**Background**

Builders of machine tools need an industrial AC servo motor for feed axes and belt drives. Some axes are vertical and must not drop when the power fails. The motor bolts to the machine by its front and runs from an inverter drive in a separate cabinet. The maker is an electric motor works that will build 4,000 a year.

**Goals**

- 23 N m held continuously at standstill, 84 N m in short peaks, and 2,000 rpm.
- Hold 30 N m with the power off; 24 V is available for release.
- Report absolute position over 4,096 turns, also after a power cut, with no lost motion between sensor and shaft end.
- Carry 1,800 N radially at the middle of the shaft end, and 400 N along it either way. Bearings last 10,000 hours at 2,000 rpm under these loads.
- Cables can leave forward, backward or sideways.
- The position sensor can be changed from behind, with the motor in place.

**Constraints**

- Machine seat: based on IEC flange FF165, with a 130 j6 pilot and four 11 mm holes on a 165 mm circle. The bolts go in from behind.
- Shaft end: 32 k6 by 58 mm, plain, with an M10 centre thread.
- Drive supply: 540 to 750 V DC link. The machine's cables end in M40 x 1.5 (power, 8 contacts) and M23 x 1 (signal, 10 contacts) couplings.
- No fan and no coolant circuit; surroundings up to 40 °C.
- Coolant splash and chips: IP65.
- Body within 155 mm square, connectors aside. Nothing more than 460 mm behind the mounting face or 150 mm above the shaft's axis, mating plugs aside.
- At most 28 kg.
- Factory cost at most 700 euros. All tools together at most 200,000 euros.
- Final assembly is bench work by hand, with ordinary presses and hoists.

The designer's answer:

**Twenty-three newton metres without a fan**

The continuous torque sets the size, because all the heat has to leave through the frame and the machine's seat. A small motor with a gear stage would be lighter, but tooth play would sit between sensor and load, and the brief forbids that. So the rotor's shaft is the output.

For a given loading of the rotor's surface, torque goes with bore squared times length. I choose a stator bore of 72 mm and a stack of 176 mm. With the connectors facing backward this motor ends 427 mm behind the mounting face. A slimmer one with a 60 mm bore would need 176 × (72/60)² = 253 mm of stack and end at 504 mm, past the 460 allowed.

Eight poles and twelve tooth coils keep the end turns short. Each coil has 120 turns of 0.63 mm wire, and four in parallel make a phase. That gives about 2.75 N m/A and 1.3 ohm between terminals. Holding 23 N m takes up to 9.1 A, so the copper loses 3 × 9.1² × 0.65 = 161 W cold and about 224 W hot. I estimate that frame and seat shed 255 W at a 60 K rise. The released brake's coil adds 24 × 0.94 = 23 W cold and about 17 W hot, so 241 W must leave, 14 W less than that. This heat sets the stack's length: with 160 mm the motor would take up to 10 A and have 267 W to shed, 12 W too much. The reserve is small, so the coils are wound tight on thin slot liners and potted, slots included, to bring their heat to the iron.

The stator's flux alternates at 133 Hz at 2,000 rpm. Plain steel sheet would lose about 270 W there by my estimate, more than the frame can shed, so the stator is 352 sheets of 0.5 mm electrical steel. The rotor's flux is steady. There the cost aim decides: 88 sheets of 2 mm mild steel, a quarter of the press strokes. The core carries 32 arc magnets in four packs, each turned 3.75° from the last. Eight poles and twelve teeth cog every 15°, and four steps of 3.75° spread that out. A 0.3 mm glass bandage holds the magnets and leaves 0.7 mm of running clearance.

**A frame that grows more than its iron**

An iron housing would centre the stator at any heat. But the aluminium tube weighs about 4.6 kg, and the same shape in cast iron would add 7.7 kg and take the motor to 34 kg. A one-piece aluminium casting with a closed end would need draft: 1° over 318 mm is 5.6 mm a side, to be cut out of the bore. So the housing is a 6063 extrusion, sawn and machined, with a cheap die. Its corners are cut back, which leaves 12.8 mm from each mounting bolt's centre to the nearest wall, enough for an M10 head and a socket on a long extension.

The stack is shrunk in by 0.1 mm. Aluminium outgrows steel by about 122 × 11.5e-6 = 0.0014 mm per kelvin, so the grip is gone near 90 °C, a heat that this motor reaches. Two 6 mm pins in the tube's underside therefore stand in a keyway of the stack. At the peak, 84 N m on a 60 mm radius is 1,400 N, or 700 N a pin. A 1 mm shoulder behind the stack and the potting, keyed into a groove in front, keep it in place along the axis.

**Two bearings, one of them free**

The shaft end is 32 mm, so the front bearing's bore is 35. The bearings stand 299 mm apart, and 1,800 N at the middle of the shaft end puts 1,800 × 355.5/299 = 2,140 N on the front one. A light 6007, rated at about 16 kN, would last under 4,000 hours at 2,000 rpm. A 6207, at 25.5 kN, gives about 13,000.

The rear 6206 locates the rotor, since brake and sensor sit beside it and both need a steady axial position. The front outer ring floats against a wave spring of 530 N. With the metal at 110 °C the housing outgrows the shaft by 299 × 11.5e-6 × 90 = 0.31 mm, and the spring still gives about 455 N. That exceeds the 400 N of pull, so with the shaft level the rotor stays on its seat. With the shaft pointing down, the rotor's own 75 N uses up the rest, and the brake's spigot then holds the rear bearing's outer ring. Under thrust the rear bearing carries 930 N and lasts about 14,000 hours.

The C45 shaft's weakest loaded section is the 33 mm groove of the front retaining ring, at about 24 MPa in bending and 12 MPa in torsion at the peak. With a notch factor of 4 that makes about 130 MPa, against some 250 for C45 in fatigue. Between the bearings the shaft bows by about 0.02 mm, which is little against 0.7 mm of clearance.

**A brake wider than the bore**

A bought permanent magnet brake holds 30 N m without power. It is 100 mm across. Behind the rear bearing it would need a wider pot there and would push the sensor 45 mm further from the bearing. I put it between stator and bearing, so the sensor's taper starts 7.5 mm behind the bearing.

The price is in assembly: the 94 mm armature can't pass the 72 mm bore, and neither can the 72 mm front bearing. So the motor is built on its shaft. Core, magnets, bandage and balancing rings go on first, then the armature's hub, a shim that sets the 0.3 mm brake gap, and the rear shield with bearing and brake. A lock nut clamps them, and a feeler gauge checks the gap while it lies open. The shaft then stands on a post through the shield's open rear, and a jig lowers the wound housing over the rotor. The front bearing is pressed on against that post, so the force doesn't pass through the rear bearing's balls. Flange and shaft seal follow, and last the sensor and its cover.

**Leads that must find their own way**

The stator's leads have to pass the moving armature to reach the connectors, and nobody can reach in once the shield is on. Loose leads pulled through a window could sag onto the armature. A moulded duct on the tube's wall carries them instead, 3.7 mm clear of the armature, to a keyed socket. Its plug is screwed to the shield and mates in the last 8 mm as the shield closes. Phases and star point are joined by four stamped copper rings behind the coils, potted with them.

The shield is wired on the bench and stays wired in service. Both connectors are bought angled units that swivel through 240°. The sensor is a bought optical unit that counts 4,096 turns by gears. Its shaft is drawn into a taper in the motor shaft, and a spring plate holds its body against turning.

A 1:10 taper locks itself. Drawn in with 5,000 N at a friction of 0.15, it needs about 5,000 × (0.15 − 0.05)/(0.15 + 0.05) = 2,500 N to come out. So the sensor's hollow shaft has an M10 x 1 jacking thread. A 4 mm pin, 60 mm long, takes the draw screw's place and stands on the motor shaft, and a screw turned against it with about 5 N m frees the taper. Pin and screw, not in the model yet, must be packed with each spare sensor.

**Tools for 4,000 a year**

The tool limit rules out large pressure dies. Front flange and rear shield are gravity cast in A356, with draft and 1.2 mm of stock on machined faces. Only the small, thin cover is pressure die cast. Sheets and copper rings are stamped; duct, end insulators and ring separators are moulded in PPS, which stands the winding's heat. Shaft and balancing rings are turned. The tube's stator seat is finished in one holding with both end registers, which keeps the air gap even.

**Against the brief**

- 23 N m at standstill: not shown; 224 + 17 = 241 W is only 14 W below an estimated 255 W in 40 °C air. In the worst rotor position one phase takes two thirds of the copper heat, so its temperature must be worked out, then tested. If it is too hot, the stack must grow; the mass allows about 17 mm. At speed, iron loss takes part of the 255 W, so the continuous torque falls. Against a 160 mm stack, the extra 16 mm adds about 1.4 kg and lifts the generated voltage from 300 to 330 V, which leaves less speed under load.
- 84 N m peak: the shaft carries it; the torque at 45 A is to be tested. Each round pin meets the keyway on a 1.4 mm line, at about 2,500 MPa by Hertz, which dents the sheet, so the pins need flats.
- 2,000 rpm: met unloaded. At that speed the motor generates 330 V, and a 540 V link gives 540/√2 = 382 V. On that link speed ends near 2,300 rpm. At 45 A resistance takes √3 × 45 × 0.65 = 51 V and leaves √(382² − 381²) = 28 V for inductance, which by my estimate takes over 200 V, so on that link the peak is missed at 2,000 rpm; the buyer must say if it is needed there, which would take fewer turns. Speed at 23 N m and insulation at 750 V are to be tested.
- 30 N m holding: not shown hot. The rating is just 30 N m, and heat weakens the magnet; the maker must confirm 30 N m at 110 °C, or a stronger brake is needed. It can't stop the 84 N m peak.
- 4,096 turns, no lost motion: met; the sensor sits on the output shaft, and its gears keep count without power.
- Shaft loads and 10,000 hours: met for fatigue, at about 13,000 in front and 14,000 behind, or 12,000 behind with the shaft pointing up; the life of the grease at 110 °C is to be worked out and tested. Plain 2RS seals stand about 100 °C, so seals and grease for more heat must be specified.
- Cable directions: met, though sideways each connector faces only its own side. The last 30° at either end need the other connector turned aside first.
- Sensor changed from behind: met on paper, and to be tested. All its screws can be reached once the cover is off, and the jacking screw gives the 2,500 N that the taper needs at about 5 N m.
- Seat, shaft end and couplings: met; 130 j6 pilot, four 11 mm holes on 165 mm, 32 k6 by 58 mm with M10, M40 x 1.5 and M23 x 1. 
- IP65: to be tested. O-rings close both tube ends, the cover, and the connectors' bases and swivels. The pin holes rely on their press fit and the connectors' lids on their bought rating, and the shaft seal's open side faces outward.
- Size: met; 140.4 of 155 mm wide over the labels, 427 of 460 mm behind the face, 132 of 150 mm above the axis.
- Mass: met, 26.5 of 28 kg.
- Factory cost and tools: not costed; before release both must be, against 700 and 200,000 euros. The extruded tube, thick rotor sheets and gravity dies serve them.
- Bench assembly: met, but it needs the post and the jig. A failed winding means a new housing, since the stator is potted in.

design.py (build123d, millimetres) builds the pieces and their assembly, and ends with product, the parts list, where each made piece names the folder of its shop programs. Its other words: bodies: what moves as one, the first standing still; joins: how the copies of a body hold; joints: a tree, each at 0 in the pose drawn; after: joints that move first; holds_by: the pair that keeps a setting, or hand, or load; loose: taken away before the rest moves; stops: copies that meet at the end of a range; cables: drawn only; order: each copy with the way it comes from, and how far; show: about six seconds of the product at work; stands: false if it is held, hung or bolted down; mounted: what a wall, door or bench holds; part_of: the larger machine; in_place: wound, tied or threaded where it sits; yearly: how many are made in a year; spec: the ratings, loads, sizes and flows of such a product; drives: what moves each axis; tolerances: datums, sizes and fits that matter, by piece. Part 1 of 3:

FILE: design.py
"""Synchronous servo motor, 140 mm frame: 23 N m, eight poles, holding brake, multiturn encoder."""

import functools
import math

from build123d import *

# Pieces on the shaft's axis are built along z, which points to the shaft end; their y is up.

# Frame
FRAME = 140
AXIS_HEIGHT = FRAME / 2
REGISTER_D = 123  # centres flange and shield in the tube
REGISTER_PLAY = 0.04
SPIGOT_L, SPIGOT_BORE = 9, 112
CASE_CORD, CASE_GROOVE_D, CASE_GROOVE_W, CASE_GROOVE_AT = 2, 119.9, 2.65, 3.5
BOLT_PCD = 142
FLANGE_BOLT_ANGLES = [45 + 90 * k + side for k in range(4) for side in (-15, 15)]
SHIELD_BOLT_ANGLES = [30, 150, 210, 330]
CLEARANCE = {2.5: 2.9, 3: 3.4, 4: 4.5, 5: 5.5, 6: 6.6}
PITCH = {2.5: 0.45, 3: 0.5, 4: 0.7, 5: 0.8, 6: 1.0, 8: 1.25, 10: 1.5}
TAP_DRILL = {2.5: 2.05, 3: 2.5, 4: 3.3, 5: 4.2, 6: 5.0, 8: 6.8, 10: 8.5}
DRILL_POINT = 140
LEAD_IN = 0.5
STOCK, COVER_STOCK = 1.2, 0.6  # on the machined faces of the gravity die castings, and of the pressure die cast cover

# Front flange, IEC 60072 size FF165 with a 130 j6 pilot
FLANGE_T, FLANGE_CORNER, FLANGE_DRAFT = 18, 11, 1.5
PILOT_D, PILOT_H = 130, 3.5
MOUNT_PCD, MOUNT_HOLE = 165, 11
COUNTERBORE_D, COUNTERBORE_DEPTH, BOLT_NOTCH_D = 12, 6.6, 16
JACK_NOTCH_D, JACK_THREAD, JACK_DEPTH = 12, 9, 13
FLOOR_PCD, FLOOR_THREAD, FLOOR_DEPTH = 76, 3.5, 5.5
FLOOR_ANGLES = [90, 210, 330]
RECESS_D, RECESS_FLOOR_D, RECESS_DEPTH, RECESS_FILLET = 103, 98, 8, 3
SEAL_BOSS_D, SEAL_AT = 58, 5
SEAL_D, SEAL_W, SEAL_STOP_D, SEAL_STOP_T, SEAL_PRESS = 52, 7, 47, 2, 0.2
FRONT_BEARING = (35, 72, 17)  # 6207; its outer ring floats against the wave spring
FRONT_BEARING_AT, FRONT_SHOULDER_AT, FRONT_RELIEF_D = 19, 16, 60
FRONT_BEARING_END = FRONT_BEARING_AT + FRONT_BEARING[2]
HUB_END = FRONT_BEARING_END + 1
HUB_D, FLANGE_POCKET_AT, FLANGE_RIB_T = 84, 15, 5
WAVES, WAVE_W, WAVE_T = 3, 5, 1.3

# Housing tube
TUBE_L, BAND_W, CHANNEL_D, CHANNEL_FILLET = 318, 91, 139, 6
GROOVE_W, GROOVE_DEPTH, GROOVE_FIRST, GROOVE_PITCH, GROOVES = 3.6, 3.6, 30.5, 5.6, 3
RIB_R = 0.7
RAW_BORE, REAR_BORE, REGISTER_L = 119, 120, 10  # as extruded, and as bored behind the stator's shoulder
UNDERCUT_D, UNDERCUT_W, RESIN_KEY_AT = 123.6, 4, 29  # two grooves: the hone's run-out, and a key for the potting
STOP_PIN_D, STOP_PIN_L, STOP_PIN_TIP, STOP_PIN_ANGLE, STOP_PIN_INSET = 6, 10, 59, 270, 15  # in the underside, sunk and sealed
STOP_PIN_PRESS = 0.02  # m6 pins in P7 holes
STOP_PIN_HOLE = STOP_PIN_D - STOP_PIN_PRESS
TUBE_THREAD, TUBE_DEPTH = 16, 20

# Rear shield
SHIELD_X = -FLANGE_T - TUBE_L
PLATE_T, SHIELD_DRAFT = 7, 1
POT_D, POT_BORE, POT_L, POST_BLEND, ROOT_BLEND = 106, 96, 55, 4, 2
POST_PCD, POST_D, POST_THREAD, POST_DEPTH = 111, 11.5, 10, 13
PAD_W, PAD_L = 82, 43
LUG_L, LUG_T, LUG_GAP, LUG_WEB_AT = 20, 5, 6, 63
LUG_FOOT_W, LUG_FOOT_AT = 22, 56
REAR_BEARING = (30, 62, 16)  # 6206; it locates the rotor, beside brake and encoder
REAR_HUB_D, REAR_HUB_L, REAR_BEARING_AT, WEB_BORE = 72, 20, 1.5, 54
BRAKE_PCD, BRAKE_BOSS_D = 84, 11
DOWEL_D, DOWEL_L, DOWEL_DEPTH, DOWEL_ANGLE, DOWEL_BOSS_D = 4, 12, 7, 225, 8  # clocks the brake
BRAKE_PORT_D, BRAKE_PORT_ANGLE = 9.5, 110  # the brake's socket looks through it
COUPLING_PCD, COUPLING_ANGLES, COUPLING_BOSS_H, COUPLING_T, COUPLING_TAB_W = 84, (135, 315), 1.7, 0.3, 9
WINDOW_ANGLE, WINDOW_SPAN, WINDOW_R, WINDOW_W = 60, 22, 42, 10
EAR_PCD, EAR_SPREAD, EAR_BOSS_D, EAR_T, EAR_THREAD, EAR_DEPTH = 107, 19, 7.6, 2.5, 7, 9  # seats of the stator plug
EARTH_ANGLE, EARTH_BOSS_H, EARTH_SEAT_H, EARTH_LUG_T, EARTH_WASHER_T = 17, 4, 1, 0.8, 0.5

# Encoder cover
COVER_T, COVER_CROWN_D, COVER_CROWN_H, COVER_WALL = 4, 92, 8, 3
COVER_SEAT_D, COVER_SPIGOT_L = 98, 6
COVER_CORD, COVER_GROOVE_D, COVER_GROOVE_W, COVER_GROOVE_AT = 1.5, 95.5, 2, 2  # the greased ring is squeezed 17%
PRY_W, PRY_DEPTH, PRY_AT = 8, 1.5, 50.5  # a notch for a screwdriver, underneath

# Rotatable angled connectors, M40 x 1.5 and M23 x 1; x and y place the swivel on the pad; a lid screw is the place of its head, and its length
POWER = dict(x=-359, y=19, plate=40, plate_t=4, holes=32, screw=4, collar_d=37, collar_h=18, neck_d=32, bore=26, well=26, seal=33,
             axis=40.5, top=57.5, thread_d=40, thread_from=53, thread_to=68, mouth_d=36, insert_d=30, insert_from=38, swing=(-210, 30),
             lid_screws=[(-31, 16.2, 43.5, 6), (-31, -16.2, 43.5, 6), (16.5, 0, 53.5, 8)])
SIGNAL = dict(x=-361, y=-24, plate=26, plate_t=4, holes=19.8, screw=3, collar_d=22, collar_h=9, neck_d=18, bore=13, well=14, seal=18,
              axis=26, top=38, thread_d=23, thread_from=29, thread_to=40, mouth_d=20, insert_d=17, insert_from=17, swing=(-30, 210),
              lid_screws=[(2, 11, 34, 6), (2, -11, 34, 6)])
LID_SCREW, UNIT_PRESS = 2.5, 0.04
FLUTE_D = 6.4
POWER_PINS = {"U": (8.5, -2), "V": (0, -8.5), "W": (-8.5, -2), "PE": (0, 1)}
CONTROL_PINS = {"brake +": (8.5, 6), "sensor +": (3, 10), "sensor -": (-3, 10), "brake -": (-8.5, 6)}
POWER_PIN_D, CONTROL_PIN_D, SIGNAL_PIN_D, SIGNAL_PIN_PCD = 3.6, 2, 1, 11
PAD_THREAD, PAD_DEPTH, WELL_DEPTH = 8, 10.5, 37

# Stator: 12 tooth coils, four in parallel a phase, in star; 2.75 N m/A, 1.3 ohm and 330 V at 2,000 rpm between terminals
TURNS, WIRE_D = 120, 0.63
STACK_X, STACK_L = -57, 176
STATOR_SHEET_T, ROTOR_SHEET_T = 0.5, 2  # the stator's flux alternates at 133 Hz; the rotor's is steady
STATOR_D, STATOR_SHRINK, STATOR_BORE, STOP_NOTCH_PLAY = 122, 0.1, 72, 0.1
TEETH, TOOTH_W, SLOT_MOUTH, SLOT_LIP, SLOT_TOP, SLOT_BOTTOM, SLOT_CORNER = 12, 10, 3, 37.3, 38.5, 53.5, 1
TOOTH_ANGLE = 360 / TEETH
SEAM_GROOVES, SEAM_GROOVE_D = 6, 3
LINER_T, LINER_PROUD, LINER_FOLD, WEDGE_TOP = 0.25, 3, 0.5, 39.3
INSULATOR_D, INSULATOR_BORE, INSULATOR_T, SADDLE_H, SADDLE_R, INSULATOR_H = 117, 73, 1.5, 4.5, 1.4, 14
COIL_FROM, COIL_TO, COIL_GAP = 39.5, 51.4, 2.2  # the gap is the winding needle's lane
TAIL_AT, TAIL_SIDE, TAIL_D, TAIL_H, POTTING_L = 45.5, 7.5, 1.4, 22, 26
RING_BORE, RING_D, RING_T, RING_LUG_W, TAIL_HOLE, TERMINAL_HOLE = 103, 113, 1, 4.6, 1.5, 2.2
SEPARATOR_BORE, SEPARATOR_D, SEPARATOR_T = 100, 116, 1.2
SENSOR_D, SENSOR_L, SENSOR_R, SENSOR_ANGLE, SENSOR_AT = 3, 10, 44, 75, 5.5

# Rotor: 8 poles, four packs staggered against cogging
POLES, PACKS, STAGGER = 8, 4, 3.75
CORE_BORE, CORE_PRESS, CORE_D, CORE_HOLE_D, CORE_HOLE_PCD = 40, 0.06, 64, 5.1, 52
CORE_ROD_D, CORE_ROD_SHORT = 5, 1
MAGNET_T, MAGNET_SPAN, MAGNET_PLAY, NIB_W, NIB_H = 3, 38, 0.2, 3.6, 0.8
BANDAGE_T = 0.3
BALANCE_D, BALANCE_T, BALANCE_PRESS = 69, 6, 0.09
BALANCE_BORE = CORE_BORE + CORE_PRESS - BALANCE_PRESS

# Brake, encoder and leads
BRAKE_D, BRAKE_L, BRAKE_BODY_L, BRAKE_GAP, BRAKE_THREAD = 100, 45, 32, 0.3, 12
BRAKE_SPIGOT_L, BRAKE_SPIGOT_PLAY, BRAKE_HUB_PLAY = REAR_HUB_L - REAR_BEARING_AT - REAR_BEARING[2], 0.02, 0.04
KEY_W, KEY_H, KEY_L, KEY_DEPTH, KEY_WAY, KEY_AT, KEY_PRESS = 8, 7, 28, 4, 3.3, 26, 0.03  # DIN 6885 A for 30, in a P9 seat
NUT_D, NUT_T, NUT_PITCH, NUT_RELIEF_D, NUT_RELIEF_W = 45, 7, 1.5, 27.7, 3  # DIN 981 KM6
ARMATURE_D, ARMATURE_T, FLAT_SPRING_T, BRAKE_HUB_D = 94, 5.5, 0.7, 43
RIVET_PCD, RIVET_D, RIVET_L, RIVET_HEAD_D, RIVET_HEAD_H, RIVETS = 68, 4, 4, 7, 1.2, 6
BRAKE_BORE, BRAKE_BACK_T, BRAKE_POCKET_D, BRAKE_MAGNET_D, BRAKE_MAGNET_T = BRAKE_HUB_D + 1.5, 8, 76, 74, 2
INNER_POLE_D, POLE_FOOT_T, SHUNT_GAP, OUTER_POLE_BORE, OUTER_POLE_H = 59, 5, 0.5, 88, 2
BOBBIN_T, BRAKE_LEAD_AT = 1, 17
BRAKE_SOCKET_D, BRAKE_SOCKET_SEAT, BRAKE_SOCKET_END, BRAKE_PLUG_D, BRAKE_PLUG_NOSE, BRAKE_PLUG_GRIP = 8, 4, 8, 6, 8, 7
SHIM_D, SHIM_T = 42, 0.5  # DIN 988, between hub and bearing; 0.4 to 0.6 sets the brake's gap
BRAKE_X = SHIELD_X + REAR_HUB_L
ENCODER_D, ENCODER_L, ENCODER_SCREW_AT, ENCODER_BOARD_AT = 56, 48, 29, 36
ENCODER_JACK_D, ENCODER_JACK_L = 10, 8  # M10 x 1; a screw in it pushes on a 4 mm pin that stands on the motor's shaft
TAPER_D, TAPER_L, TAPER = 9.25, 11, 0.1
COUPLING_SIZE, COUPLING_HUB_D, LEAF_W, LEAF_L, LEAF_SLIT = (58, 46), 28, 1.2, 38, 1.5
PLUG_AT, PLUG_SIZE = -18, (6, 14)
PHASE_LEAD_D, THIN_LEAD_D, LOOM_D = 3.2, 1.4, 3.5
DUCT_WALL, DUCT_FOOT, DUCT_FOOT_W, DUCT_FOOT_R, DUCT_RAMP, DUCT_R, DUCT_DRAFT, DUCT_PLAY = 1.5, 3.5, 58, 38, 19, 50.7, 1, 0.1
DRAWER_R, DRAWER_T, DRAWER_W, DRAWER_WALL, DRAWER_PLAY = 54.4, 7.6, 26, 1, 0.5  # the stator's plug and socket
DRAWER_PLUG_L, DRAWER_NOSE_L, DRAWER_SOCKET_L, DRAWER_TAIL_L, DRAWER_ENTRY = 11, 8, 14, 6, 6
DRAWER_WAYS = {"U": -8.5, "V": -3, "sensor +": 1.8, "sensor -": 3.7, "W": 8.5}
DRAWER_AT = SPIGOT_L + DRAWER_PLUG_L + DRAWER_PLAY
DUCT_L = STACK_X - STACK_L - POTTING_L - SHIELD_X - DRAWER_AT - DRAWER_SOCKET_L
SLEEVE_BORE, SLEEVE_T, SLEEVE_L, SLEEVE_AT = 8.6, 0.7, 16, -12
BUNDLE = {"U": (0, 2.3), "V": (-2.3, 0), "W": (0, -2.3), "PE": (2.3, 0),
          "brake +": (2.5, 2.5), "brake -": (2.5, -2.5), "sensor +": (-2.5, 2.5), "sensor -": (-2.5, -2.5)}
GROMMET_L, GROMMET_AT, GROMMET_PRESS, LEAD_BEND = 6, -22, 0.4, 14

# Shaft; its end is 32 k6 x 58 to DIN 748, with a DIN 332 DS M10 centre hole
SHAFT_END_D, SHAFT_END_L, CENTRE_THREAD, CENTRE_DEPTH, CENTRE_CONE_D = 32, 58, 24, 30, 14.9
SHAFT_REAR_X, COLLAR_D, NECK_D = SHIELD_X - 6, 44, 38.5
BEARING_PRESS = 0.016  # m5
SEAL_TRACK_D = 34.94  # h11, so that the bearing passes without scoring it
CLIP_T, CLIP_GROOVE_D, CLIP_GROOVE_W = 1.5, 33, 1.6  # DIN 471 for 35
ENCODER_THREAD, ENCODER_DEPTH = 25, 28
CAP_WALL, CAP_MOUTH_AT, CAP_END_AT = 1.8, -3, 62

# Labels
LABEL_T, LABEL_CORNER, LABEL_HEIGHT = 0.2, 2.5, 68
RATING_PLATE, STOCK_LABEL, WARNING_LABEL = (73, 30), (70, 35), (52, 30)
RATING_NEAR_X, RATING_FAR_X, STOCK_LABEL_X, WARNING_LABEL_X = -181, -65, -267, -132


def polar(radius, angle):
    return radius * math.cos(math.radians(angle)), radius * math.sin(math.radians(angle))


def circle_points(pcd, angles):
    return [polar(pcd / 2, angle) for angle in angles]


def square_points(side):
    return [(i * side / 2, j * side / 2) for i, j in ((1, 1), (-1, 1), (-1, -1), (1, -1))]


def lean(height, degrees):
    return height * math.tan(math.radians(degrees))


def level(z):
    return Plane.XY.offset(z)


def half_section(*corners, plane=Plane.XZ):
    """A closed outline through (radius, z) or (radius, z, corner radius)."""
    with BuildSketch(plane) as section:
        Polygon(*[corner[:2] for corner in corners], align=None)
        for corner in corners:
            if len(corner) == 3:
                fillet(section.vertices().sort_by_distance((*corner[:2], 0))[0], corner[2])
    return section.sketch


def ring_section(inner_d, outer_d, z0, z1):
    return half_section((inner_d / 2, z0), (outer_d / 2, z0), (outer_d / 2, z1), (inner_d / 2, z1))


@functools.cache
def tapped_hole(size, thread, depth):
    """The room of a blind tapped hole that goes down from z = 0."""
    core = TAP_DRILL[size] / 2
    with BuildPart() as hole:
        revolve(half_section((0, 0), (size / 2, 0), (size / 2, -thread), (core, -thread), (core, -depth),
                             (0, -depth - lean(core, 90 - DRILL_POINT / 2))), Axis.Z)
    return hole.part


def spigot_outline(face, way):
    """The outside of a register that enters the tube, from the joint face to its tip, with the O-ring groove."""
    r, groove = (REGISTER_D - REGISTER_PLAY) / 2, CASE_GROOVE_D / 2
    steps = [(r, 0), (r, CASE_GROOVE_AT), (groove, CASE_GROOVE_AT), (groove, CASE_GROOVE_AT + CASE_GROOVE_W),
             (r, CASE_GROOVE_AT + CASE_GROOVE_W), (r, SPIGOT_L - LEAD_IN), (r - LEAD_IN, SPIGOT_L)]
    return [(radius, face + way * along) for radius, along in steps]


def body_outline(grooves):
    """Four flat bands with a channel at each corner, where the mounting bolts pass."""
    with BuildSketch() as outline:
        Rectangle(FRAME, BAND_W)
        Rectangle(BAND_W, FRAME)
        Circle(CHANNEL_D / 2)
        fillet([v for v in outline.vertices() if math.hypot(v.X, v.Y) < FRAME / 2], CHANNEL_FILLET)
        if grooves:
            with PolarLocations(FRAME / 2, 4):
                with Locations([(0, side * (GROOVE_FIRST + k * GROOVE_PITCH)) for side in (1, -1) for k in range(GROOVES)]):
                    RectangleRounded(2 * GROOVE_DEPTH, GROOVE_W, 1.2, mode=Mode.SUBTRACT)
        fillet([v for v in outline.vertices() if max(abs(v.X), abs(v.Y)) > FRAME / 2 - 0.01], RIB_R)
    return outline.sketch


# ---------------------------------------------------------------- housing

def flange_casting():
    """The front flange as it leaves the die; z = 0 is the finished mounting face."""
    top, back = PILOT_H + STOCK, -FLANGE_T - STOCK
    with BuildPart() as casting:
        with BuildSketch(level(STOCK)):
            RectangleRounded(FRAME, FRAME, FLANGE_CORNER)
        with BuildSketch(level(back)):
            less = lean(STOCK - back, FLANGE_DRAFT)
            RectangleRounded(FRAME - 2 * less, FRAME - 2 * less, FLANGE_CORNER - less)
        loft()
        # Pilot in front, spigot behind
        spigot, tip = REGISTER_D / 2 + STOCK, back - SPIGOT_L
        revolve(half_section((0, top), (PILOT_D / 2 + STOCK, top), (PILOT_D / 2 + STOCK + 0.2, 0), (spigot + 0.5, back + 1), (spigot, tip), (0, tip)), Axis.Z)
        # Pocket between hub and spigot
        revolve(half_section((HUB_D / 2, tip), (HUB_D / 2 + 0.5, -FLANGE_POCKET_AT, 2), (SPIGOT_BORE / 2 - 0.5, -FLANGE_POCKET_AT, 2),
                             (SPIGOT_BORE / 2, tip)), Axis.Z, mode=Mode.SUBTRACT)
        # Bearing hub and six ribs
        hub_end = -HUB_END - STOCK
        revolve(half_section((0, tip), (HUB_D / 2, tip), (HUB_D / 2 - 0.3, hub_end), (0, hub_end)), Axis.Z)
        with BuildSketch(level(1 - FLANGE_POCKET_AT)):
            with PolarLocations((HUB_D + SPIGOT_BORE) / 4, 6):
                Rectangle((SPIGOT_BORE - HUB_D) / 2 + 4, FLANGE_RIB_T)
        extrude(amount=-10, taper=3)
        # Dished recess with the seal's boss, and the cored bore
        seal, relief, seat = SEAL_STOP_D / 2 - STOCK, FRONT_RELIEF_D / 2 - STOCK, FRONT_BEARING[1] / 2 - STOCK
        waist = -SEAL_AT - SEAL_W - SEAL_STOP_T
        revolve(half_section((0, top), (RECESS_D / 2, top), (RECESS_FLOOR_D / 2, -RECESS_DEPTH, RECESS_FILLET), (SEAL_BOSS_D / 2 + 1, -RECESS_DEPTH, 1.5),
                             (SEAL_BOSS_D / 2, STOCK - SEAL_AT), (SEAL_D / 2 - STOCK, STOCK - SEAL_AT), (SEAL_D / 2 - STOCK - 0.3, STOCK - SEAL_AT - SEAL_W),
                             (seal, STOCK - SEAL_AT - SEAL_W), (seal - 0.2, waist - STOCK), (relief - 0.1, waist - STOCK, 1.5), (relief, -FRONT_SHOULDER_AT - STOCK),
                             (seat - 0.6, -FRONT_SHOULDER_AT - STOCK, 1.5), (seat, hub_end), (0, hub_end)), Axis.Z, mode=Mode.SUBTRACT)
    return casting.part


def make_front_flange():
    seat, seal, far = FRONT_BEARING[1] / 2, SEAL_D / 2, FRAME
    seal_back = -SEAL_AT - SEAL_W
    with BuildPart() as flange:
        add(flange_casting())
        # Mounting face and pilot
        revolve(half_section((RECESS_D / 2 - 2, PILOT_H), (PILOT_D / 2 - LEAD_IN, PILOT_H), (PILOT_D / 2, PILOT_H - LEAD_IN), (PILOT_D / 2, 0),
                             (far, 0), (far, 10), (RECESS_D / 2 - 2, 10)), Axis.Z, mode=Mode.SUBTRACT)
        # Seal seat and bearing seat, H7
        revolve(half_section((0, 0), (SEAL_BOSS_D / 2 + 2, 0), (SEAL_BOSS_D / 2 + 2, -SEAL_AT), (seal + LEAD_IN, -SEAL_AT), (seal, -SEAL_AT - 1), (seal, seal_back),
                             (SEAL_STOP_D / 2, seal_back), (SEAL_STOP_D / 2, seal_back - SEAL_STOP_T), (FRONT_RELIEF_D / 2, seal_back - SEAL_STOP_T),
                             (FRONT_RELIEF_D / 2, -FRONT_SHOULDER_AT), (seat, -FRONT_SHOULDER_AT), (seat, 1 - HUB_END), (seat + LEAD_IN, -HUB_END),
                             (SPIGOT_BORE / 2, -HUB_END), (SPIGOT_BORE / 2, -HUB_END - 5), (0, -HUB_END - 5)), Axis.Z, mode=Mode.SUBTRACT)
        # Joint face and register
        tip = -FLANGE_T - SPIGOT_L
        revolve(half_section((far, -FLANGE_T), *spigot_outline(-FLANGE_T, -1), (SPIGOT_BORE / 2 - 2, tip), (SPIGOT_BORE / 2 - 2, tip - 5), (far, tip - 5)),
                Axis.Z, mode=Mode.SUBTRACT)
        with BuildSketch():
            with Locations(circle_points(BOLT_PCD, FLANGE_BOLT_ANGLES)):
                Circle(BOLT_NOTCH_D / 2)
            with PolarLocations(PILOT_D / 2, 4, 45):
                Circle(JACK_NOTCH_D / 2)
        extrude(amount=PILOT_H, mode=Mode.SUBTRACT)
        with PolarLocations(MOUNT_PCD / 2, 4, 45):
            Hole(MOUNT_HOLE / 2)
        with Locations(circle_points(BOLT_PCD, FLANGE_BOLT_ANGLES)):
            CounterBoreHole(CLEARANCE[6] / 2, COUNTERBORE_D / 2, COUNTERBORE_DEPTH)
        with PolarLocations(PILOT_D / 2, 4, 45):
            add(tapped_hole(8, JACK_THREAD, JACK_DEPTH), mode=Mode.SUBTRACT)
        with Locations([(x, y, -RECESS_DEPTH) for x, y in circle_points(FLOOR_PCD, FLOOR_ANGLES)]):
            add(tapped_hole(4, FLOOR_THREAD, FLOOR_DEPTH), mode=Mode.SUBTRACT)
    return flange.part


def stop_pin_places():
    """In the tube's coordinates, at the tip of each pin, with z outward."""
    front = FLANGE_T + STACK_X
    return [Pos(0, 0, z) * Rot(0, 0, STOP_PIN_ANGLE) * Pos(STOP_PIN_TIP, 0, 0) * Rot(0, 90, 0) for z in (front - STOP_PIN_INSET, front - STACK_L + STOP_PIN_INSET)]


def make_housing_tube():
    """z = 0 is the front end."""
    register, seat, rear = REGISTER_D / 2, STATOR_D / 2, REAR_BORE / 2
    shoulder = FLANGE_T + STACK_X - STACK_L
    with BuildPart() as tube:
        extrude(body_outline(grooves=True), amount=-TUBE_L)
        # A register at each end, and the stator's seat with its shoulder
        revolve(half_section((0, 0), (register + 0.6, 0), (register, -1.5), (register, -REGISTER_L), (seat, -REGISTER_L - 1), (seat, shoulder), (rear, shoulder),
                             (rear, REGISTER_L + 1.5 - TUBE_L), (register, REGISTER_L - TUBE_L), (register, 1.5 - TUBE_L), (register + 0.6, -TUBE_L), (0, -TUBE_L)),
                Axis.Z, mode=Mode.SUBTRACT)
        for z in (shoulder, -RESIN_KEY_AT - UNDERCUT_W):
            revolve(ring_section(RAW_BORE, UNDERCUT_D, z, z + UNDERCUT_W), Axis.Z, mode=Mode.SUBTRACT)
        with Locations(stop_pin_places()):  # reamed
            Cylinder(STOP_PIN_HOLE / 2, 2 * STOP_PIN_L, align=(Align.CENTER, Align.CENTER, Align.MIN), mode=Mode.SUBTRACT)
        with Locations(circle_points(BOLT_PCD, FLANGE_BOLT_ANGLES)):
            add(tapped_hole(6, TUBE_THREAD, TUBE_DEPTH), mode=Mode.SUBTRACT)
        with Locations([Location((x, y, -TUBE_L), (180, 0, 0)) for x, y in circle_points(BOLT_PCD, SHIELD_BOLT_ANGLES)]):
            add(tapped_hole(6, TUBE_THREAD, TUBE_DEPTH), mode=Mode.SUBTRACT)
    return tube.part


def pad_place(size, dx=0, dy=0):
    """A point of the connector pad in the shield's coordinates, with z out of the pad."""
    return Location((size["y"] + dy, FRAME / 2, size["x"] + dx - SHIELD_X), (-90, 0, 0))


def ear_points(angle=WINDOW_ANGLE):
    return circle_points(EAR_PCD, (angle - EAR_SPREAD, angle + EAR_SPREAD))


def pot_outline(more=0.0):
    """The pot with the cover's four posts blended into it."""
    with BuildSketch() as outline:
        Circle(POT_D / 2 + more)
        with PolarLocations(POST_PCD / 2, 4, 45):
            Circle(POST_D / 2 + more)
        fillet([v for v in outline.vertices() if abs(math.hypot(v.X, v.Y) - POT_D / 2 - more) < 0.01 and abs(v.Y) > 1], POST_BLEND - more)
    return outline.sketch


def shield_room():
    """The inside of the pot, with two bosses for the encoder's coupling and one for the earth lug."""
    end = -POT_L - STOCK
    with BuildPart() as room:
        revolve(half_section((0, -PLATE_T), (0, end), (POT_BORE / 2, end), (POT_BORE / 2 - lean(POT_L - PLATE_T, SHIELD_DRAFT), -PLATE_T, 0.4)), Axis.Z)
        with Locations([(x, y, -PLATE_T) for x, y in circle_points(COUPLING_PCD, COUPLING_ANGLES)]):
            Cone(3.6, 3.9, COUPLING_BOSS_H + STOCK, align=(Align.CENTER, Align.CENTER, Align.MAX), mode=Mode.SUBTRACT)
        with Locations((*polar(BRAKE_PCD / 2, EARTH_ANGLE), -PLATE_T)):
            Cone(4.1, 4.3, EARTH_SEAT_H + STOCK, align=(Align.CENTER, Align.CENTER, Align.MAX), mode=Mode.SUBTRACT)
    return room.part


def shield_casting():
    """The rear shield as it leaves the die; z = 0 is the finished joint face."""
    end, hub_end, tip = -POT_L - STOCK, REAR_HUB_L + STOCK, SPIGOT_L + STOCK
    up = (Align.CENTER, Align.CENTER, Align.MIN)
    with BuildPart() as casting:
        extrude(level(STOCK) * body_outline(grooves=False), amount=-PLATE_T - STOCK, taper=SHIELD_DRAFT)
        loft([pot_outline(lean(-end, SHIELD_DRAFT)), level(end) * pot_outline()], ruled=True)
        fillet(casting.faces().filter_by(Plane.XY).sort_by(Axis.Z)[1].inner_wires()[0].edges(), ROOT_BLEND)
        # Connector pad
        with BuildSketch(level(STOCK)):
            with Locations((0, FRAME / 2 + STOCK + lean(PAD_L, SHIELD_DRAFT))):
                Rectangle(PAD_W + 1, 40, align=(Align.CENTER, Align.MAX))
        extrude(amount=-PAD_L - STOCK, taper=SHIELD_DRAFT)
        # Two lugs a side, with a web between them
        with BuildSketch(level(1 - PLATE_T)):
            Rectangle(FRAME - 1, LUG_GAP + 2 * LUG_T)
            with Locations((FRAME / 2, 0), (-FRAME / 2, 0)):
                Rectangle(FRAME - 2 * LUG_WEB_AT, LUG_GAP, mode=Mode.SUBTRACT)
        extrude(amount=-LUG_L - 1, taper=1.5)
        with BuildSketch(level(1 - PLATE_T)):  # their foot on the pot
            RectangleRounded(2 * LUG_FOOT_AT, LUG_FOOT_W, 2)
        extrude(amount=-LUG_L - 1, taper=1.5)
        # Spigot, bearing hub, and the bosses of brake, dowel, stator plug and earth screw
        spigot, seat = REGISTER_D / 2 + STOCK, REAR_BEARING[1] / 2 - STOCK
        revolve(half_section((SPIGOT_BORE / 2, 0), (spigot + 0.3, 0), (spigot, tip), (SPIGOT_BORE / 2 + 0.5, tip)), Axis.Z)
        revolve(half_section((0, 0), (REAR_HUB_D / 2 + 0.7, 0), (REAR_HUB_D / 2, hub_end), (0, hub_end)), Axis.Z)
        with BuildSketch():
            with PolarLocations(BRAKE_PCD / 2 - 3, 4):
                SlotCenterToCenter(6, BRAKE_BOSS_D + 1.4)
            with PolarLocations(BRAKE_PCD / 2 - 3, 1, DOWEL_ANGLE):
                SlotCenterToCenter(6, DOWEL_BOSS_D + 1.4)
        extrude(amount=hub_end, taper=2)
        with Locations(ear_points()):
            Cone(EAR_BOSS_D / 2 + 0.4, EAR_BOSS_D / 2, tip, align=up)
        with Locations(polar(BRAKE_PCD / 2, EARTH_ANGLE)):
            Cone(5, 4.7, EARTH_BOSS_H, align=up)
        revolve(half_section((0, hub_end), (seat, hub_end), (seat - 0.7, REAR_BEARING_AT + STOCK, 1.5), (WEB_BORE / 2, REAR_BEARING_AT + STOCK),
                             (WEB_BORE / 2 - 0.4, -PLATE_T), (0, -PLATE_T)), Axis.Z, mode=Mode.SUBTRACT)
        add(shield_room(), mode=Mode.SUBTRACT)
        # Window for the leads
        with BuildSketch(level(STOCK)):
            SlotArc(CenterArc((0, 0), WINDOW_R, WINDOW_ANGLE - WINDOW_SPAN / 2, WINDOW_SPAN, mode=Mode.PRIVATE), WINDOW_W)
        extrude(amount=-PLATE_T - STOCK, taper=3, mode=Mode.SUBTRACT)
    return casting.part


def make_rear_shield():
    far, seat, cover = FRAME, REAR_BEARING[1] / 2, COVER_SEAT_D / 2
    with BuildPart() as shield:
        add(shield_casting())
        # Joint face, register and the stator plug's seats
        inner = (EAR_PCD - EAR_BOSS_D) / 2 - 0.5
        revolve(half_section((far, 0), *spigot_outline(0, 1), (inner, SPIGOT_L), (inner, SPIGOT_L + 5), (far, SPIGOT_L + 5)), Axis.Z, mode=Mode.SUBTRACT)
        # The brake's face, and the seat of the bearing and of the brake's spigot, H7
        revolve(half_section((0, REAR_HUB_L + 5), (far, REAR_HUB_L + 5), (far, REAR_HUB_L), (seat + LEAD_IN, REAR_HUB_L), (seat, REAR_HUB_L - LEAD_IN),
                             (seat, REAR_BEARING_AT), (0, REAR_BEARING_AT)), Axis.Z, mode=Mode.SUBTRACT)
        # The cover's seat, H7
        revolve(half_section((0, COVER_SPIGOT_L + 1 - POT_L), (cover, COVER_SPIGOT_L + 1 - POT_L), (cover, 1.2 - POT_L), (cover + LEAD_IN, -POT_L),
                             (far, -POT_L), (far, -POT_L - 5), (0, -POT_L - 5)), Axis.Z, mode=Mode.SUBTRACT)
        # The pad is milled level with the tube
        with Locations((0, FRAME / 2, 0)):
            Box(FRAME, 5, FRAME, align=(Align.CENTER, Align.MIN, Align.CENTER), mode=Mode.SUBTRACT)
        with Locations(circle_points(BOLT_PCD, SHIELD_BOLT_ANGLES)):
            Hole(CLEARANCE[6] / 2, PLATE_T)
        with Locations([(x, y, REAR_HUB_L) for x, y in circle_points(BRAKE_PCD, range(0, 360, 90))]):
            Hole(CLEARANCE[5] / 2, REAR_HUB_L + PLATE_T)
        with Locations(polar(BRAKE_PCD / 2, EARTH_ANGLE)):
            Hole(4 / 2, PLATE_T + EARTH_SEAT_H)
        with Locations(polar(BRAKE_PCD / 2, BRAKE_PORT_ANGLE)):
            Hole(BRAKE_PORT_D / 2, PLATE_T)
        with Locations((*polar(BRAKE_PCD / 2, DOWEL_ANGLE), REAR_HUB_L)):  # reamed
            Hole(DOWEL_D / 2, DOWEL_DEPTH + 1)
        with Locations([(x, y, SPIGOT_L) for x, y in ear_points()]):
            add(tapped_hole(3, EAR_THREAD, EAR_DEPTH), mode=Mode.SUBTRACT)
        with Locations(circle_points(COUPLING_PCD, COUPLING_ANGLES)):
            Hole(3 / 2, PLATE_T + COUPLING_BOSS_H)
        # Spot faces, kept free of paint: the coupling's bosses and the earth lug's seat
        with Locations(*[(x, y, -PLATE_T - COUPLING_BOSS_H) for x, y in circle_points(COUPLING_PCD, COUPLING_ANGLES)],
                       (*polar(BRAKE_PCD / 2, EARTH_ANGLE), -PLATE_T - EARTH_SEAT_H)):
            Cylinder(COUPLING_TAB_W / 2, 2 * STOCK, align=(Align.CENTER, Align.CENTER, Align.MAX), mode=Mode.SUBTRACT)
        with Locations([Location((x, y, -POT_L), (180, 0, 0)) for x, y in circle_points(POST_PCD, range(45, 360, 90))]):
            add(tapped_hole(4, POST_THREAD, POST_DEPTH), mode=Mode.SUBTRACT)
        for size in (POWER, SIGNAL):
            with Locations(pad_place(size)):  # cable well
                Cylinder(size["well"] / 2, WELL_DEPTH, align=(Align.CENTER, Align.CENTER, Align.MAX), mode=Mode.SUBTRACT)
            with Locations([pad_place(size, dx, dy) for dx, dy in square_points(size["holes"])]):
                add(tapped_hole(size["screw"], PAD_THREAD, PAD_DEPTH), mode=Mode.SUBTRACT)
    return shield.part


def cover_casting():
    """The encoder cover as it leaves the die; z = 0 is the finished joint face."""
    back, tip = -COVER_T - COVER_CROWN_H, COVER_SPIGOT_L + COVER_STOCK
    spigot, inside = COVER_SEAT_D / 2 + COVER_STOCK, COVER_CROWN_D / 2 - COVER_WALL
    with BuildPart() as casting:
        loft([level(COVER_STOCK) * pot_outline(), level(-COVER_T) * pot_outline(-lean(COVER_T + COVER_STOCK, 2))], ruled=True)
        revolve(half_section((0, 0), (0, back), (COVER_CROWN_D / 2, back, 1.5), (COVER_CROWN_D / 2 + 1, -COVER_T), (spigot + 0.2, 0), (spigot, tip), (0, tip)), Axis.Z)
        revolve(half_section((0, tip), (inside + 0.8, tip), (inside, back + COVER_WALL, 1.5), (0, back + COVER_WALL)), Axis.Z, mode=Mode.SUBTRACT)
    return casting.part


def cover_spigot_outline():
    r, groove = (COVER_SEAT_D - REGISTER_PLAY) / 2, COVER_GROOVE_D / 2
    return [(r, 0), (r, COVER_GROOVE_AT), (groove, COVER_GROOVE_AT), (groove, COVER_GROOVE_AT + COVER_GROOVE_W),
            (r, COVER_GROOVE_AT + COVER_GROOVE_W), (r, COVER_SPIGOT_L - LEAD_IN), (r - LEAD_IN, COVER_SPIGOT_L)]


def make_encoder_cover():
    with BuildPart() as cover:
        add(cover_casting())
        # Joint face and register
        revolve(half_section((FRAME, 0), *cover_spigot_outline(), (0, COVER_SPIGOT_L), (0, COVER_SPIGOT_L + 5), (FRAME, COVER_SPIGOT_L + 5)), Axis.Z, mode=Mode.SUBTRACT)
        with PolarLocations(POST_PCD / 2, 4, 45):
            Hole(CLEARANCE[4] / 2)
        with BuildSketch():
            with Locations((0, -PRY_AT - PRY_W)):
                SlotOverall(2 * PRY_W, PRY_W, rotation=90)
        extrude(amount=-PRY_DEPTH, mode=Mode.SUBTRACT)
    return cover.part


def label(size):
    with BuildPart() as film:
        with BuildSketch():
            RectangleRounded(*size, LABEL_CORNER)
        extrude(amount=LABEL_T)
    return film.part


def make_rating_plate():
    return label(RATING_PLATE)


def make_stock_label():
    return label(STOCK_LABEL)


def make_warning_label():
    return label(WARNING_LABEL)


def make_shaft_cap():
    """Dipped vinyl cap; it is drawn a little tight on the shaft, and flares over the seal track."""
    bore = SHAFT_END_D / 2 - 0.1
    outer, flare = bore + CAP_WALL + 0.3, FRONT_BEARING[0] / 2 + 0.1
    with BuildPart() as cap:
        revolve(half_section((flare, CAP_MOUTH_AT), (flare + CAP_WALL, CAP_MOUTH_AT), (flare + CAP_WALL, 1, 10), (outer, 9, 20), (outer, CAP_END_AT, 5),
                             (3, CAP_END_AT + 2.5), (1.2, CAP_END_AT + 4.5, 1), (0, CAP_END_AT + 4.5), (0, CAP_END_AT), (bore, CAP_END_AT - CAP_WALL, 2.5),
                             (bore, 8), (flare, 0.5)), Axis.Z)
    return cap.part


# ---------------------------------------------------------------- connectors
# Each stands on the pad at z = 0, swivels about z and opens toward -x.

def mouth_plane(size, along=0):
    """Across the barrel, so far out from the swivel's axis; its normal points out of the mouth."""
    return Plane(origin=(-along, 0, size["axis"]), x_dir=(0, 1, 0), z_dir=(-1, 0, 0))


def barrel_section(size, *corners):
    """An outline through (radius, distance from the swivel's axis), to be revolved about barrel_axis."""
    return half_section(*corners, plane=Plane(origin=(0, 0, size["axis"]), x_dir=(0, 1, 0), z_dir=(0, 0, 1)))


def barrel_axis(size):
    return Axis((0, 0, size["axis"]), (-1, 0, 0))


def swivel_levels(size):
    """Heights in the base: the friction sleeve's foot and top, and the O-ring."""
    high = size["collar_h"]
    return 0.18 * high, 0.5 * high, 0.66 * high


def stop_lug(size, start, span, play=0.0):
    inner = size["neck_d"] / 2
    with BuildPart() as lug:
        revolve(ring_section(2 * inner - 1, 2 * inner + 1.6 + 2 * play, size["collar_h"] - 1.2 - play, size["collar_h"] + 0.2).rotate(Axis.Z, start), Axis.Z, span)
    return lug.part


def connector_base(size, ribs):
    lip, _, _ = swivel_levels(size)
    neck = size["neck_d"] / 2
    with BuildPart() as base:
        with BuildSketch():
            RectangleRounded(size["plate"], size["plate"], (size["plate"] - size["holes"]) / 2 - 1)
            with Locations(square_points(size["holes"])):
                Circle(CLEARANCE[size["screw"]] / 2, mode=Mode.SUBTRACT)
        extrude(amount=size["plate_t"])
        with BuildSketch(level(size["plate_t"])):
            Circle(size["collar_d"] / 2)
            if ribs:
                with Locations((size["plate"] / 4, 0)):
                    RectangleRounded(size["plate"] / 2 - 1, 22, 3)
                with PolarLocations(size["collar_d"] / 2 - 1, 2, 72, 2 * (360 - 144)):
                    Circle(2.8)
        extrude(amount=size["collar_h"] - size["plate_t"])
        chamfer(base.faces().sort_by(Axis.Z)[-1].edges(), 0.6)
        # Stepped bore, groove of the base's O-ring and the stop's slot
        revolve(half_section((0, 0), (neck - 1.4, 0), (neck - 1.4, lip), (neck, lip), (neck, size["collar_h"]),
                             (0, size["collar_h"])), Axis.Z, mode=Mode.SUBTRACT)
        revolve(ring_section(size["seal"] - 0.4, size["seal"] + 3.6, 0, 1.15), Axis.Z, mode=Mode.SUBTRACT)
        low, high = size["swing"]
        add(stop_lug(size, low - 10, high - low + 20, play=0.2), mode=Mode.SUBTRACT)
    return base.part


def connector_neck(size):
    """What runs in the base: seat of the friction sleeve, O-ring groove and stop lug."""
    _, sleeve, ring = swivel_levels(size)
    neck, bore, high = size["neck_d"] / 2 - 0.05, size["bore"] / 2, size["collar_h"]
    with BuildPart() as part:
        revolve(half_section((bore, 0.1), (neck - 1.85, 0.1), (neck - 1.45, 0.8), (neck - 1.45, sleeve), (neck, sleeve),
                             (neck, ring - 0.8), (neck - 0.9, ring - 0.8), (neck - 0.9, ring + 0.8), (neck, ring + 0.8), (neck, high + 1), (bore, high + 1)), Axis.Z)
        add(stop_lug(size, -10, 20))
    return part.part


def elbow_room(size):
    """The passage from the neck round to the insert."""
    with BuildPart() as room:
        with BuildSketch():
            Circle(size["bore"] / 2)
        extrude(amount=size["axis"] + size["insert_d"] / 2 - 2)
        out, insert = size["insert_from"], size["insert_d"] / 2
        revolve(barrel_section(size, (0, 0), (size["bore"] / 2 - 0.4, 0), (size["bore"] / 2 - 0.4, out), (insert, out), (insert, size["thread_from"] - 4),
                               (size["thread_d"] / 2 - 1, size["thread_from"] - 4), (size["thread_d"] / 2 - 1, size["thread_to"]), (0, size["thread_to"])), barrel_axis(size))
    return room.part

@functools.cache
def power_shell():
    size = POWER
    foot, top, end = size["collar_h"] + 0.05, size["top"], size["thread_from"]
    with BuildPart() as shell:
        # Upright with its foot ring, and the nose for the lid's front screw
        revolve(half_section((0, foot), (18.3, foot), (18.3, foot + 1.5), (17.5, foot + 2.5), (17.5, top, 1.5), (0, top)), Axis.Z)
        with BuildSketch(level(36)):
            Polygon((10, -14), (20, -5), (20, 5), (10, 14), align=None)
            fillet(vertices().group_by(Axis.X)[-1], 5)
        extrude(amount=top - 36 - 0.3)
        # Barrel, flaring to its collar, under a flat crown
        revolve(barrel_section(size, (0, 0), (17, 0), (18.2, 26, 60), (19.6, end - 9, 8), (21.5, end - 4, 2), (21.5, end, 1), (0, end)), barrel_axis(size))
        for along, width, shoulder in ((0, 34.6, 2), (20, 34.2, 5), (40, 32, 14)):
            with BuildSketch(mouth_plane(size, along)) as crown:
                Rectangle(width, 2 * (top - size["axis"]) - 0.4)
                fillet(crown.vertices().group_by(Axis.Y)[0], shoulder)
                fillet(crown.vertices().group_by(Axis.Y)[-1], 15.5)
        loft()
        # Pockets of the lid's three screws
        with BuildSketch(level(size["axis"] + 3)):
            with Locations((-31, 19), (-31, -19)):
                RectangleRounded(9, 10.6, 3)
        extrude(amount=20, mode=Mode.SUBTRACT)
        with BuildSketch(level(size["axis"] - 10)):  # a small pocket under each side screw
            with Locations((-32, 17), (-32, -17)):
                RectangleRounded(4.5, 7, 1)
        extrude(amount=-10, mode=Mode.SUBTRACT)
        with BuildSketch(level(top - 4)):
            with Locations((19.5, 0)):
                SlotOverall(13, 7)
        extrude(amount=5, mode=Mode.SUBTRACT)
        add(connector_neck(size))
        add(elbow_room(size), mode=Mode.SUBTRACT)
    return shell.part


@functools.cache
def signal_shell():
    size = SIGNAL
    foot, top, end = size["collar_h"] + 0.05, size["top"], size["thread_from"]
    with BuildPart() as shell:
        revolve(half_section((0, foot), (11.5, foot), (13, foot + 2), (13, top, 1), (0, top)), Axis.Z)
        # Body with a chin under the barrel
        for along, width, low, corner in ((0, 25, foot + 0.5, 3), (end - 11, 24.6, foot + 0.5, 8), (end - 3, 22, size["axis"] - 11, 10)):
            with BuildSketch(mouth_plane(size, along)):
                with Locations((0, size["axis"] - (top - 0.3 + low) / 2)):
                    RectangleRounded(width, top - 0.3 - low, corner)
        loft(ruled=True)
        revolve(barrel_section(size, (0, 0), (11.9, 0), (11.9, end - 8), (12.6, end - 4), (12.6, end, 1), (0, end)), barrel_axis(size))
        # Posts of the lid's two screws
        with BuildSketch(level(foot + 1.5)):
            with Locations([screw[:2] for screw in size["lid_screws"]]):
                Circle(3.6)
        extrude(amount=top - foot - 1.5 - 4)
        with BuildSketch(level(top - 4)):
            with Locations([(x, 1.2 * y) for x, y, *_ in size["lid_screws"]]):
                SlotOverall(11, 7.6, rotation=90)
        extrude(amount=5, mode=Mode.SUBTRACT)
        add(connector_neck(size))
        add(elbow_room(size), mode=Mode.SUBTRACT)
    return shell.part


def lid_room(*seam):
    """All that lies above a seam, which is given from the side."""
    with BuildPart() as room:
        extrude(half_section(*seam, (seam[-1][0], FRAME), (seam[0][0], FRAME)), amount=30, both=True)
    return room.part


POWER_SEAM = [(30, 49.5), (-6, 49.5), (-24, 41.5), (-37, 41.5)]
SIGNAL_SEAM = [(20, 32), (-20, 32)]


def elbow(size, shell, seam):
    with BuildPart() as part:
        add(shell)
        add(lid_room(*seam), mode=Mode.SUBTRACT)
        for *place, length in size["lid_screws"]:
            with Locations(tuple(place)):
                add(tapped_hole(LID_SCREW, length + 0.7, length + 1.5), mode=Mode.SUBTRACT)
    return part.part


def lid(size, shell, seam):
    with BuildPart() as part:
        add(shell)
        add(lid_room(*seam), mode=Mode.INTERSECT)
        with Locations([screw[:3] for screw in size["lid_screws"]]):
            Cylinder(CLEARANCE[LID_SCREW] / 2, 10, align=(Align.CENTER, Align.CENTER, Align.MAX), mode=Mode.SUBTRACT)
    return part.part


def thread_sleeve(size):
    out, end, r, mouth = size["thread_from"], size["thread_to"], size["thread_d"] / 2, size["mouth_d"] / 2
    seat = r - 1 + UNIT_PRESS / 2
    with BuildPart() as sleeve:
        revolve(barrel_section(size, (size["insert_d"] / 2, out - 4), (seat, out - 4), (seat, out), (r, out), (r, end - 0.7), (r - 0.7, end), (mouth, end),
                               (mouth, out), (size["insert_d"] / 2, out)), barrel_axis(size))
        # Key that clocks the mating plug
        with BuildSketch(mouth_plane(size, out)):
            with Locations((0, -mouth)):
                Rectangle(2, 2)
        extrude(amount=end - out - 2)
    return sleeve.part


def signal_pin_points():
    return [(0, 0), *circle_points(SIGNAL_PIN_PCD, range(0, 360, 40))]


def pin_place(size, y, z):
    return Pos(0, y, z) * Location(mouth_plane(size, size["insert_from"]))


def contact_insert(size, *groups):
    with BuildPart() as insert:
        with BuildSketch(mouth_plane(size, size["insert_from"])):
            Circle((size["insert_d"] + UNIT_PRESS) / 2)
            for points, d in groups:
                with Locations([(y, -z) for y, z in points]):
                    Circle(d / 2 + 0.5, mode=Mode.SUBTRACT)
        extrude(amount=size["thread_from"] - size["insert_from"])
    return insert.part


def contact_pin(size, d):
    """z = 0 is the mouth of the crimp barrel."""
    barrel, tip = size["thread_from"] - size["insert_from"], size["thread_to"] - size["insert_from"] - 3
    grip = (d + 1 + UNIT_PRESS) / 2
    with BuildPart() as pin:
        revolve(half_section((0, 0), (grip, 0), (grip, barrel), (d / 2, barrel), (d / 2, tip, 0.4 * d), (0, tip)), Axis.Z)
    return pin.part


def friction_sleeve(size):
    """Fills the room between base and neck, and brakes the swivel."""
    lip, top, _ = swivel_levels(size)
    with BuildPart() as sleeve:
        revolve(ring_section(size["neck_d"] - 3, size["neck_d"], lip, top), Axis.Z)
    return sleeve.part


def make_power_base():
    return connector_base(POWER, ribs=True)


def make_power_elbow():
    return elbow(POWER, power_shell(), POWER_SEAM)


def make_power_lid():
    return lid(POWER, power_shell(), POWER_SEAM)


def make_power_thread_sleeve():
    return thread_sleeve(POWER)


def make_power_insert():
    return contact_insert(POWER, (POWER_PINS.values(), POWER_PIN_D), (CONTROL_PINS.values(), CONTROL_PIN_D))


def make_power_pin():
    return contact_pin(POWER, POWER_PIN_D)


def make_control_pin():
    return contact_pin(POWER, CONTROL_PIN_D)


def make_power_friction_sleeve():
    return friction_sleeve(POWER)


def make_signal_base():
    return connector_base(SIGNAL, ribs=False)


def make_signal_elbow():
    """With the lid off, two flutes pass the base's screws and their key: the front pair as drawn, the rear pair after a half turn."""
    with BuildPart() as part:
        add(elbow(SIGNAL, signal_shell(), SIGNAL_SEAM))
        with BuildSketch(level(SIGNAL["collar_h"])):
            with Locations([(x, y) for x, y in square_points(SIGNAL["holes"]) if x > 0]):
                Circle(FLUTE_D / 2)
        extrude(amount=SIGNAL["top"], mode=Mode.SUBTRACT)
    return part.part


def make_signal_lid():
    return lid(SIGNAL, signal_shell(), SIGNAL_SEAM)


def make_signal_thread_sleeve():
    return thread_sleeve(SIGNAL)


def make_signal_insert():
    return contact_insert(SIGNAL, (signal_pin_points(), SIGNAL_PIN_D))


def make_signal_pin():
    return contact_pin(SIGNAL, SIGNAL_PIN_D)


def make_signal_friction_sleeve():
    return friction_sleeve(SIGNAL)


# ---------------------------------------------------------------- stator

def slot_flank(radius, inset=0.0):
    """Half the width of a slot at that distance along its centre line."""
    return lean(radius, TOOTH_ANGLE / 2) - (TOOTH_W / 2 + inset) / math.cos(math.radians(TOOTH_ANGLE / 2))


def both_sides(side):
    return [(x, -y, *r) for x, y, *r in side] + side[::-1]


def slot_corners():
    """One slot about +x, open toward the bore."""
    side = [(STATOR_BORE / 2 - 2, SLOT_MOUTH / 2), (SLOT_LIP, SLOT_MOUTH / 2), (SLOT_TOP, slot_flank(SLOT_TOP), LINER_FOLD),
            (SLOT_BOTTOM, slot_flank(SLOT_BOTTOM), SLOT_CORNER)]
    return both_sides(side)


def stator_outline(outer_d, bore):
    slot = half_section(*slot_corners(), plane=Plane.XY)
    with BuildSketch() as outline:
        Circle(outer_d / 2)
        Circle(bore / 2, mode=Mode.SUBTRACT)
        with PolarLocations(0, TEETH, TOOTH_ANGLE / 2):
            add(slot, mode=Mode.SUBTRACT)
    return outline.sketch


def stator_blank(stock):
    with BuildPart() as sheet:
        extrude(stator_outline(STATOR_D + STATOR_SHRINK + 2 * stock, STATOR_BORE), amount=STATOR_SHEET_T)
        # Grooves for the seams that weld the stack
        with PolarLocations(STATOR_D / 2, SEAM_GROOVES):
            Hole(SEAM_GROOVE_D / 2)
        # Keyway for the tube's two stop pins, behind a tooth
        with BuildSketch():
            with PolarLocations(STOP_PIN_TIP - 0.2, 1, STOP_PIN_ANGLE):
                RectangleRounded(STOP_PIN_L, STOP_PIN_D + STOP_NOTCH_PLAY, 0.3, align=(Align.MIN, Align.CENTER))
        extrude(amount=STATOR_SHEET_T, mode=Mode.SUBTRACT)
    return sheet.part


def make_stator_lamination():
    return stator_blank(0)


def lined_slot(inset):
    """The slot behind its mouth, inset from the iron on the flanks, the floor and under the tooth tips."""
    slope = math.atan2(SLOT_TOP - SLOT_LIP, slot_flank(SLOT_TOP) - SLOT_MOUTH / 2)
    lip, bottom = SLOT_LIP + inset / math.cos(slope), SLOT_BOTTOM - inset
    fold = (lip + math.tan(slope) * (slot_flank(0, inset) - SLOT_MOUTH / 2)) / (1 - lean(math.tan(slope), TOOTH_ANGLE / 2))
    side = [(lip, SLOT_MOUTH / 2), (fold, slot_flank(fold, inset), LINER_FOLD - inset), (bottom, slot_flank(bottom, inset), SLOT_CORNER - inset)]
    return half_section(*both_sides(side), plane=Plane.XY)


def along_slot(section):
    """z = 0 is the stack's rear face; the insulation stands proud at both ends."""
    with BuildPart() as strip:
        extrude(level(-LINER_PROUD) * section, amount=STACK_L + 2 * LINER_PROUD, dir=(0, 0, 1))
    return strip.part


def make_slot_liner():
    """It lies on the iron all round, and its two lips fold in under the tooth tips: 4 mm of creepage at the mouth, 3 at the ends."""
    with BuildSketch() as section:
        add(lined_slot(0))
        add(lined_slot(LINER_T), mode=Mode.SUBTRACT)
        Rectangle(2 * WEDGE_TOP, SLOT_MOUTH, align=(Align.CENTER, Align.CENTER), mode=Mode.SUBTRACT)
    return along_slot(section.sketch)


def make_slot_wedge():
    """Shuts the slot's mouth behind the liner's lips, and keeps the turns in."""
    with BuildSketch() as section:
        add(lined_slot(LINER_T))
        Rectangle(2 * WEDGE_TOP, FRAME, mode=Mode.INTERSECT)
    return along_slot(section.sketch)


@functools.cache
def make_end_insulator():
    """Lies on the stack at z = 0: a saddle on each tooth, between two cheeks that keep the end turns."""
    with BuildPart() as tooth:
        with BuildSketch(Plane.YZ.offset(COIL_FROM - 0.5)) as saddle:
            Rectangle(TOOTH_W, SADDLE_H, align=(Align.CENTER, Align.MIN))
            fillet(saddle.vertices().group_by(Axis.Y)[-1], SADDLE_R)
        extrude(amount=COIL_TO - COIL_FROM + 3)
        with BuildSketch():
            with Locations((COIL_FROM - 1.2, 0)):
                Rectangle(2, TOOTH_W)
        extrude(amount=INSULATOR_H - 3, taper=1)
        with BuildSketch():
            with Locations((RING_BORE / 2 + 2.2, 0)):
                Rectangle(2.2, TOOTH_W)
        extrude(amount=INSULATOR_H, taper=1)
    with BuildPart() as insulator:
        extrude(stator_outline(INSULATOR_D, INSULATOR_BORE), amount=INSULATOR_T)
        with PolarLocations(0, TEETH):
            add(tooth.part)
    return insulator.part


@functools.cache
def make_coil():
    """The bundle wound tight on the liners round the tooth on +x, with its two tails, each doubled and twisted; z = 0 is the stack's rear face."""
    width, length, corner = TOOTH_W + 2 * LINER_T, STACK_L + 2 * SADDLE_H, SADDLE_R
    build = lean(COIL_TO, TOOTH_ANGLE / 2) - COIL_GAP / 2 - width / 2
    outside = Plane(origin=(COIL_TO, 0, STACK_L / 2), x_dir=(0, 1, 0), z_dir=(-1, 0, 0))
    with BuildPart() as coil:
        with BuildSketch(outside):
            RectangleRounded(width + 2 * build, length + 2 * build, corner + build)
        extrude(amount=COIL_TO - COIL_FROM, taper=TOOTH_ANGLE / 2)
        with BuildSketch(outside):
            RectangleRounded(width, length, corner)
        extrude(amount=COIL_TO - COIL_FROM, mode=Mode.SUBTRACT)
        with BuildSketch():
            with Locations((TAIL_AT, TAIL_SIDE), (TAIL_AT, -TAIL_SIDE)):
                Circle(TAIL_D / 2)
        extrude(amount=-TAIL_H)
    return coil.part


def bus_ring(lugs, side, terminal):
    """A copper ring with an eye for one tail of each of its coils."""
    reach = (RING_BORE + RING_D) / 4
    with BuildPart() as ring:
        with BuildSketch():
            Circle(RING_D / 2)
            Circle(RING_BORE / 2, mode=Mode.SUBTRACT)
            with PolarLocations(0, lugs):
                with Locations(((TAIL_AT + reach - 1) / 2, side * TAIL_SIDE)):
                    SlotCenterToCenter(reach - 1 - TAIL_AT, RING_LUG_W)
                with Locations((TAIL_AT, side * TAIL_SIDE)):
                    Circle(TAIL_HOLE / 2, mode=Mode.SUBTRACT)
            if terminal:
                with Locations(((TAIL_AT + reach - 1) / 2, 0)):
                    SlotCenterToCenter(reach - 1 - TAIL_AT, RING_LUG_W + 1)
                with Locations((TAIL_AT, 0)):
                    Circle(TERMINAL_HOLE / 2, mode=Mode.SUBTRACT)
        extrude(amount=RING_T)
    return ring.part


def make_star_ring():
    return bus_ring(TEETH, -1, terminal=False)


def make_phase_ring():
    return bus_ring(TEETH // 3, 1, terminal=True)


def make_ring_separator():
    with BuildPart() as separator:
        revolve(ring_section(SEPARATOR_BORE, SEPARATOR_D, 0, SEPARATOR_T), Axis.Z)
    return separator.part


def make_temperature_sensor():
    with BuildPart() as sensor:
        revolve(half_section((0, 0), (SENSOR_D / 2, 0, 1), (SENSOR_D / 2, -SENSOR_L), (0, -SENSOR_L)), Axis.Z)
    return sensor.part


def ring_z(place):
    """The rear face of the star ring (0) or a phase ring (1 to 3), from the stack's rear face."""
    return -INSULATOR_H - RING_T - place * (RING_T + SEPARATOR_T)


def duct_solid(inset, past):
    """The duct's outside, or its room; z = 0 is the potting's rear face, and x points outward."""
    ends, rim = (DUCT_FOOT + past, -DUCT_L - past), (REAR_BORE - DUCT_PLAY) / 2 + past
    foot, floor, wide, narrow = DUCT_FOOT_R + inset, DUCT_R + inset, DUCT_FOOT_W / 2 - inset, DRAWER_W / 2 - inset
    plan = [(wide, ends[0]), (wide, -5), (narrow, DRAWER_TAIL_L + 2 - DUCT_L), (narrow, ends[1])]
    with BuildPart() as walls:
        for side in (-1, 1):
            with BuildSketch(Plane.YZ.offset(REAR_BORE / 2 + side * DUCT_FOOT_R)):
                more = side * lean(DUCT_FOOT_R, DUCT_DRAFT)
                Polygon(*[(y + more, z) for y, z in plan[::-1]], *[(-y - more, z) for y, z in plan], align=None)
        loft(ruled=True)
    with BuildPart() as solid:
        ramp = inset / 3
        revolve(half_section((rim, ends[0]), (foot, ends[0]), (foot, ramp), (floor, ramp - DUCT_RAMP), (floor, ends[1]), (rim, ends[1])).rotate(Axis.Z, -90), Axis.Z, 180)
        add(walls.part, mode=Mode.INTERSECT)
    return solid.part
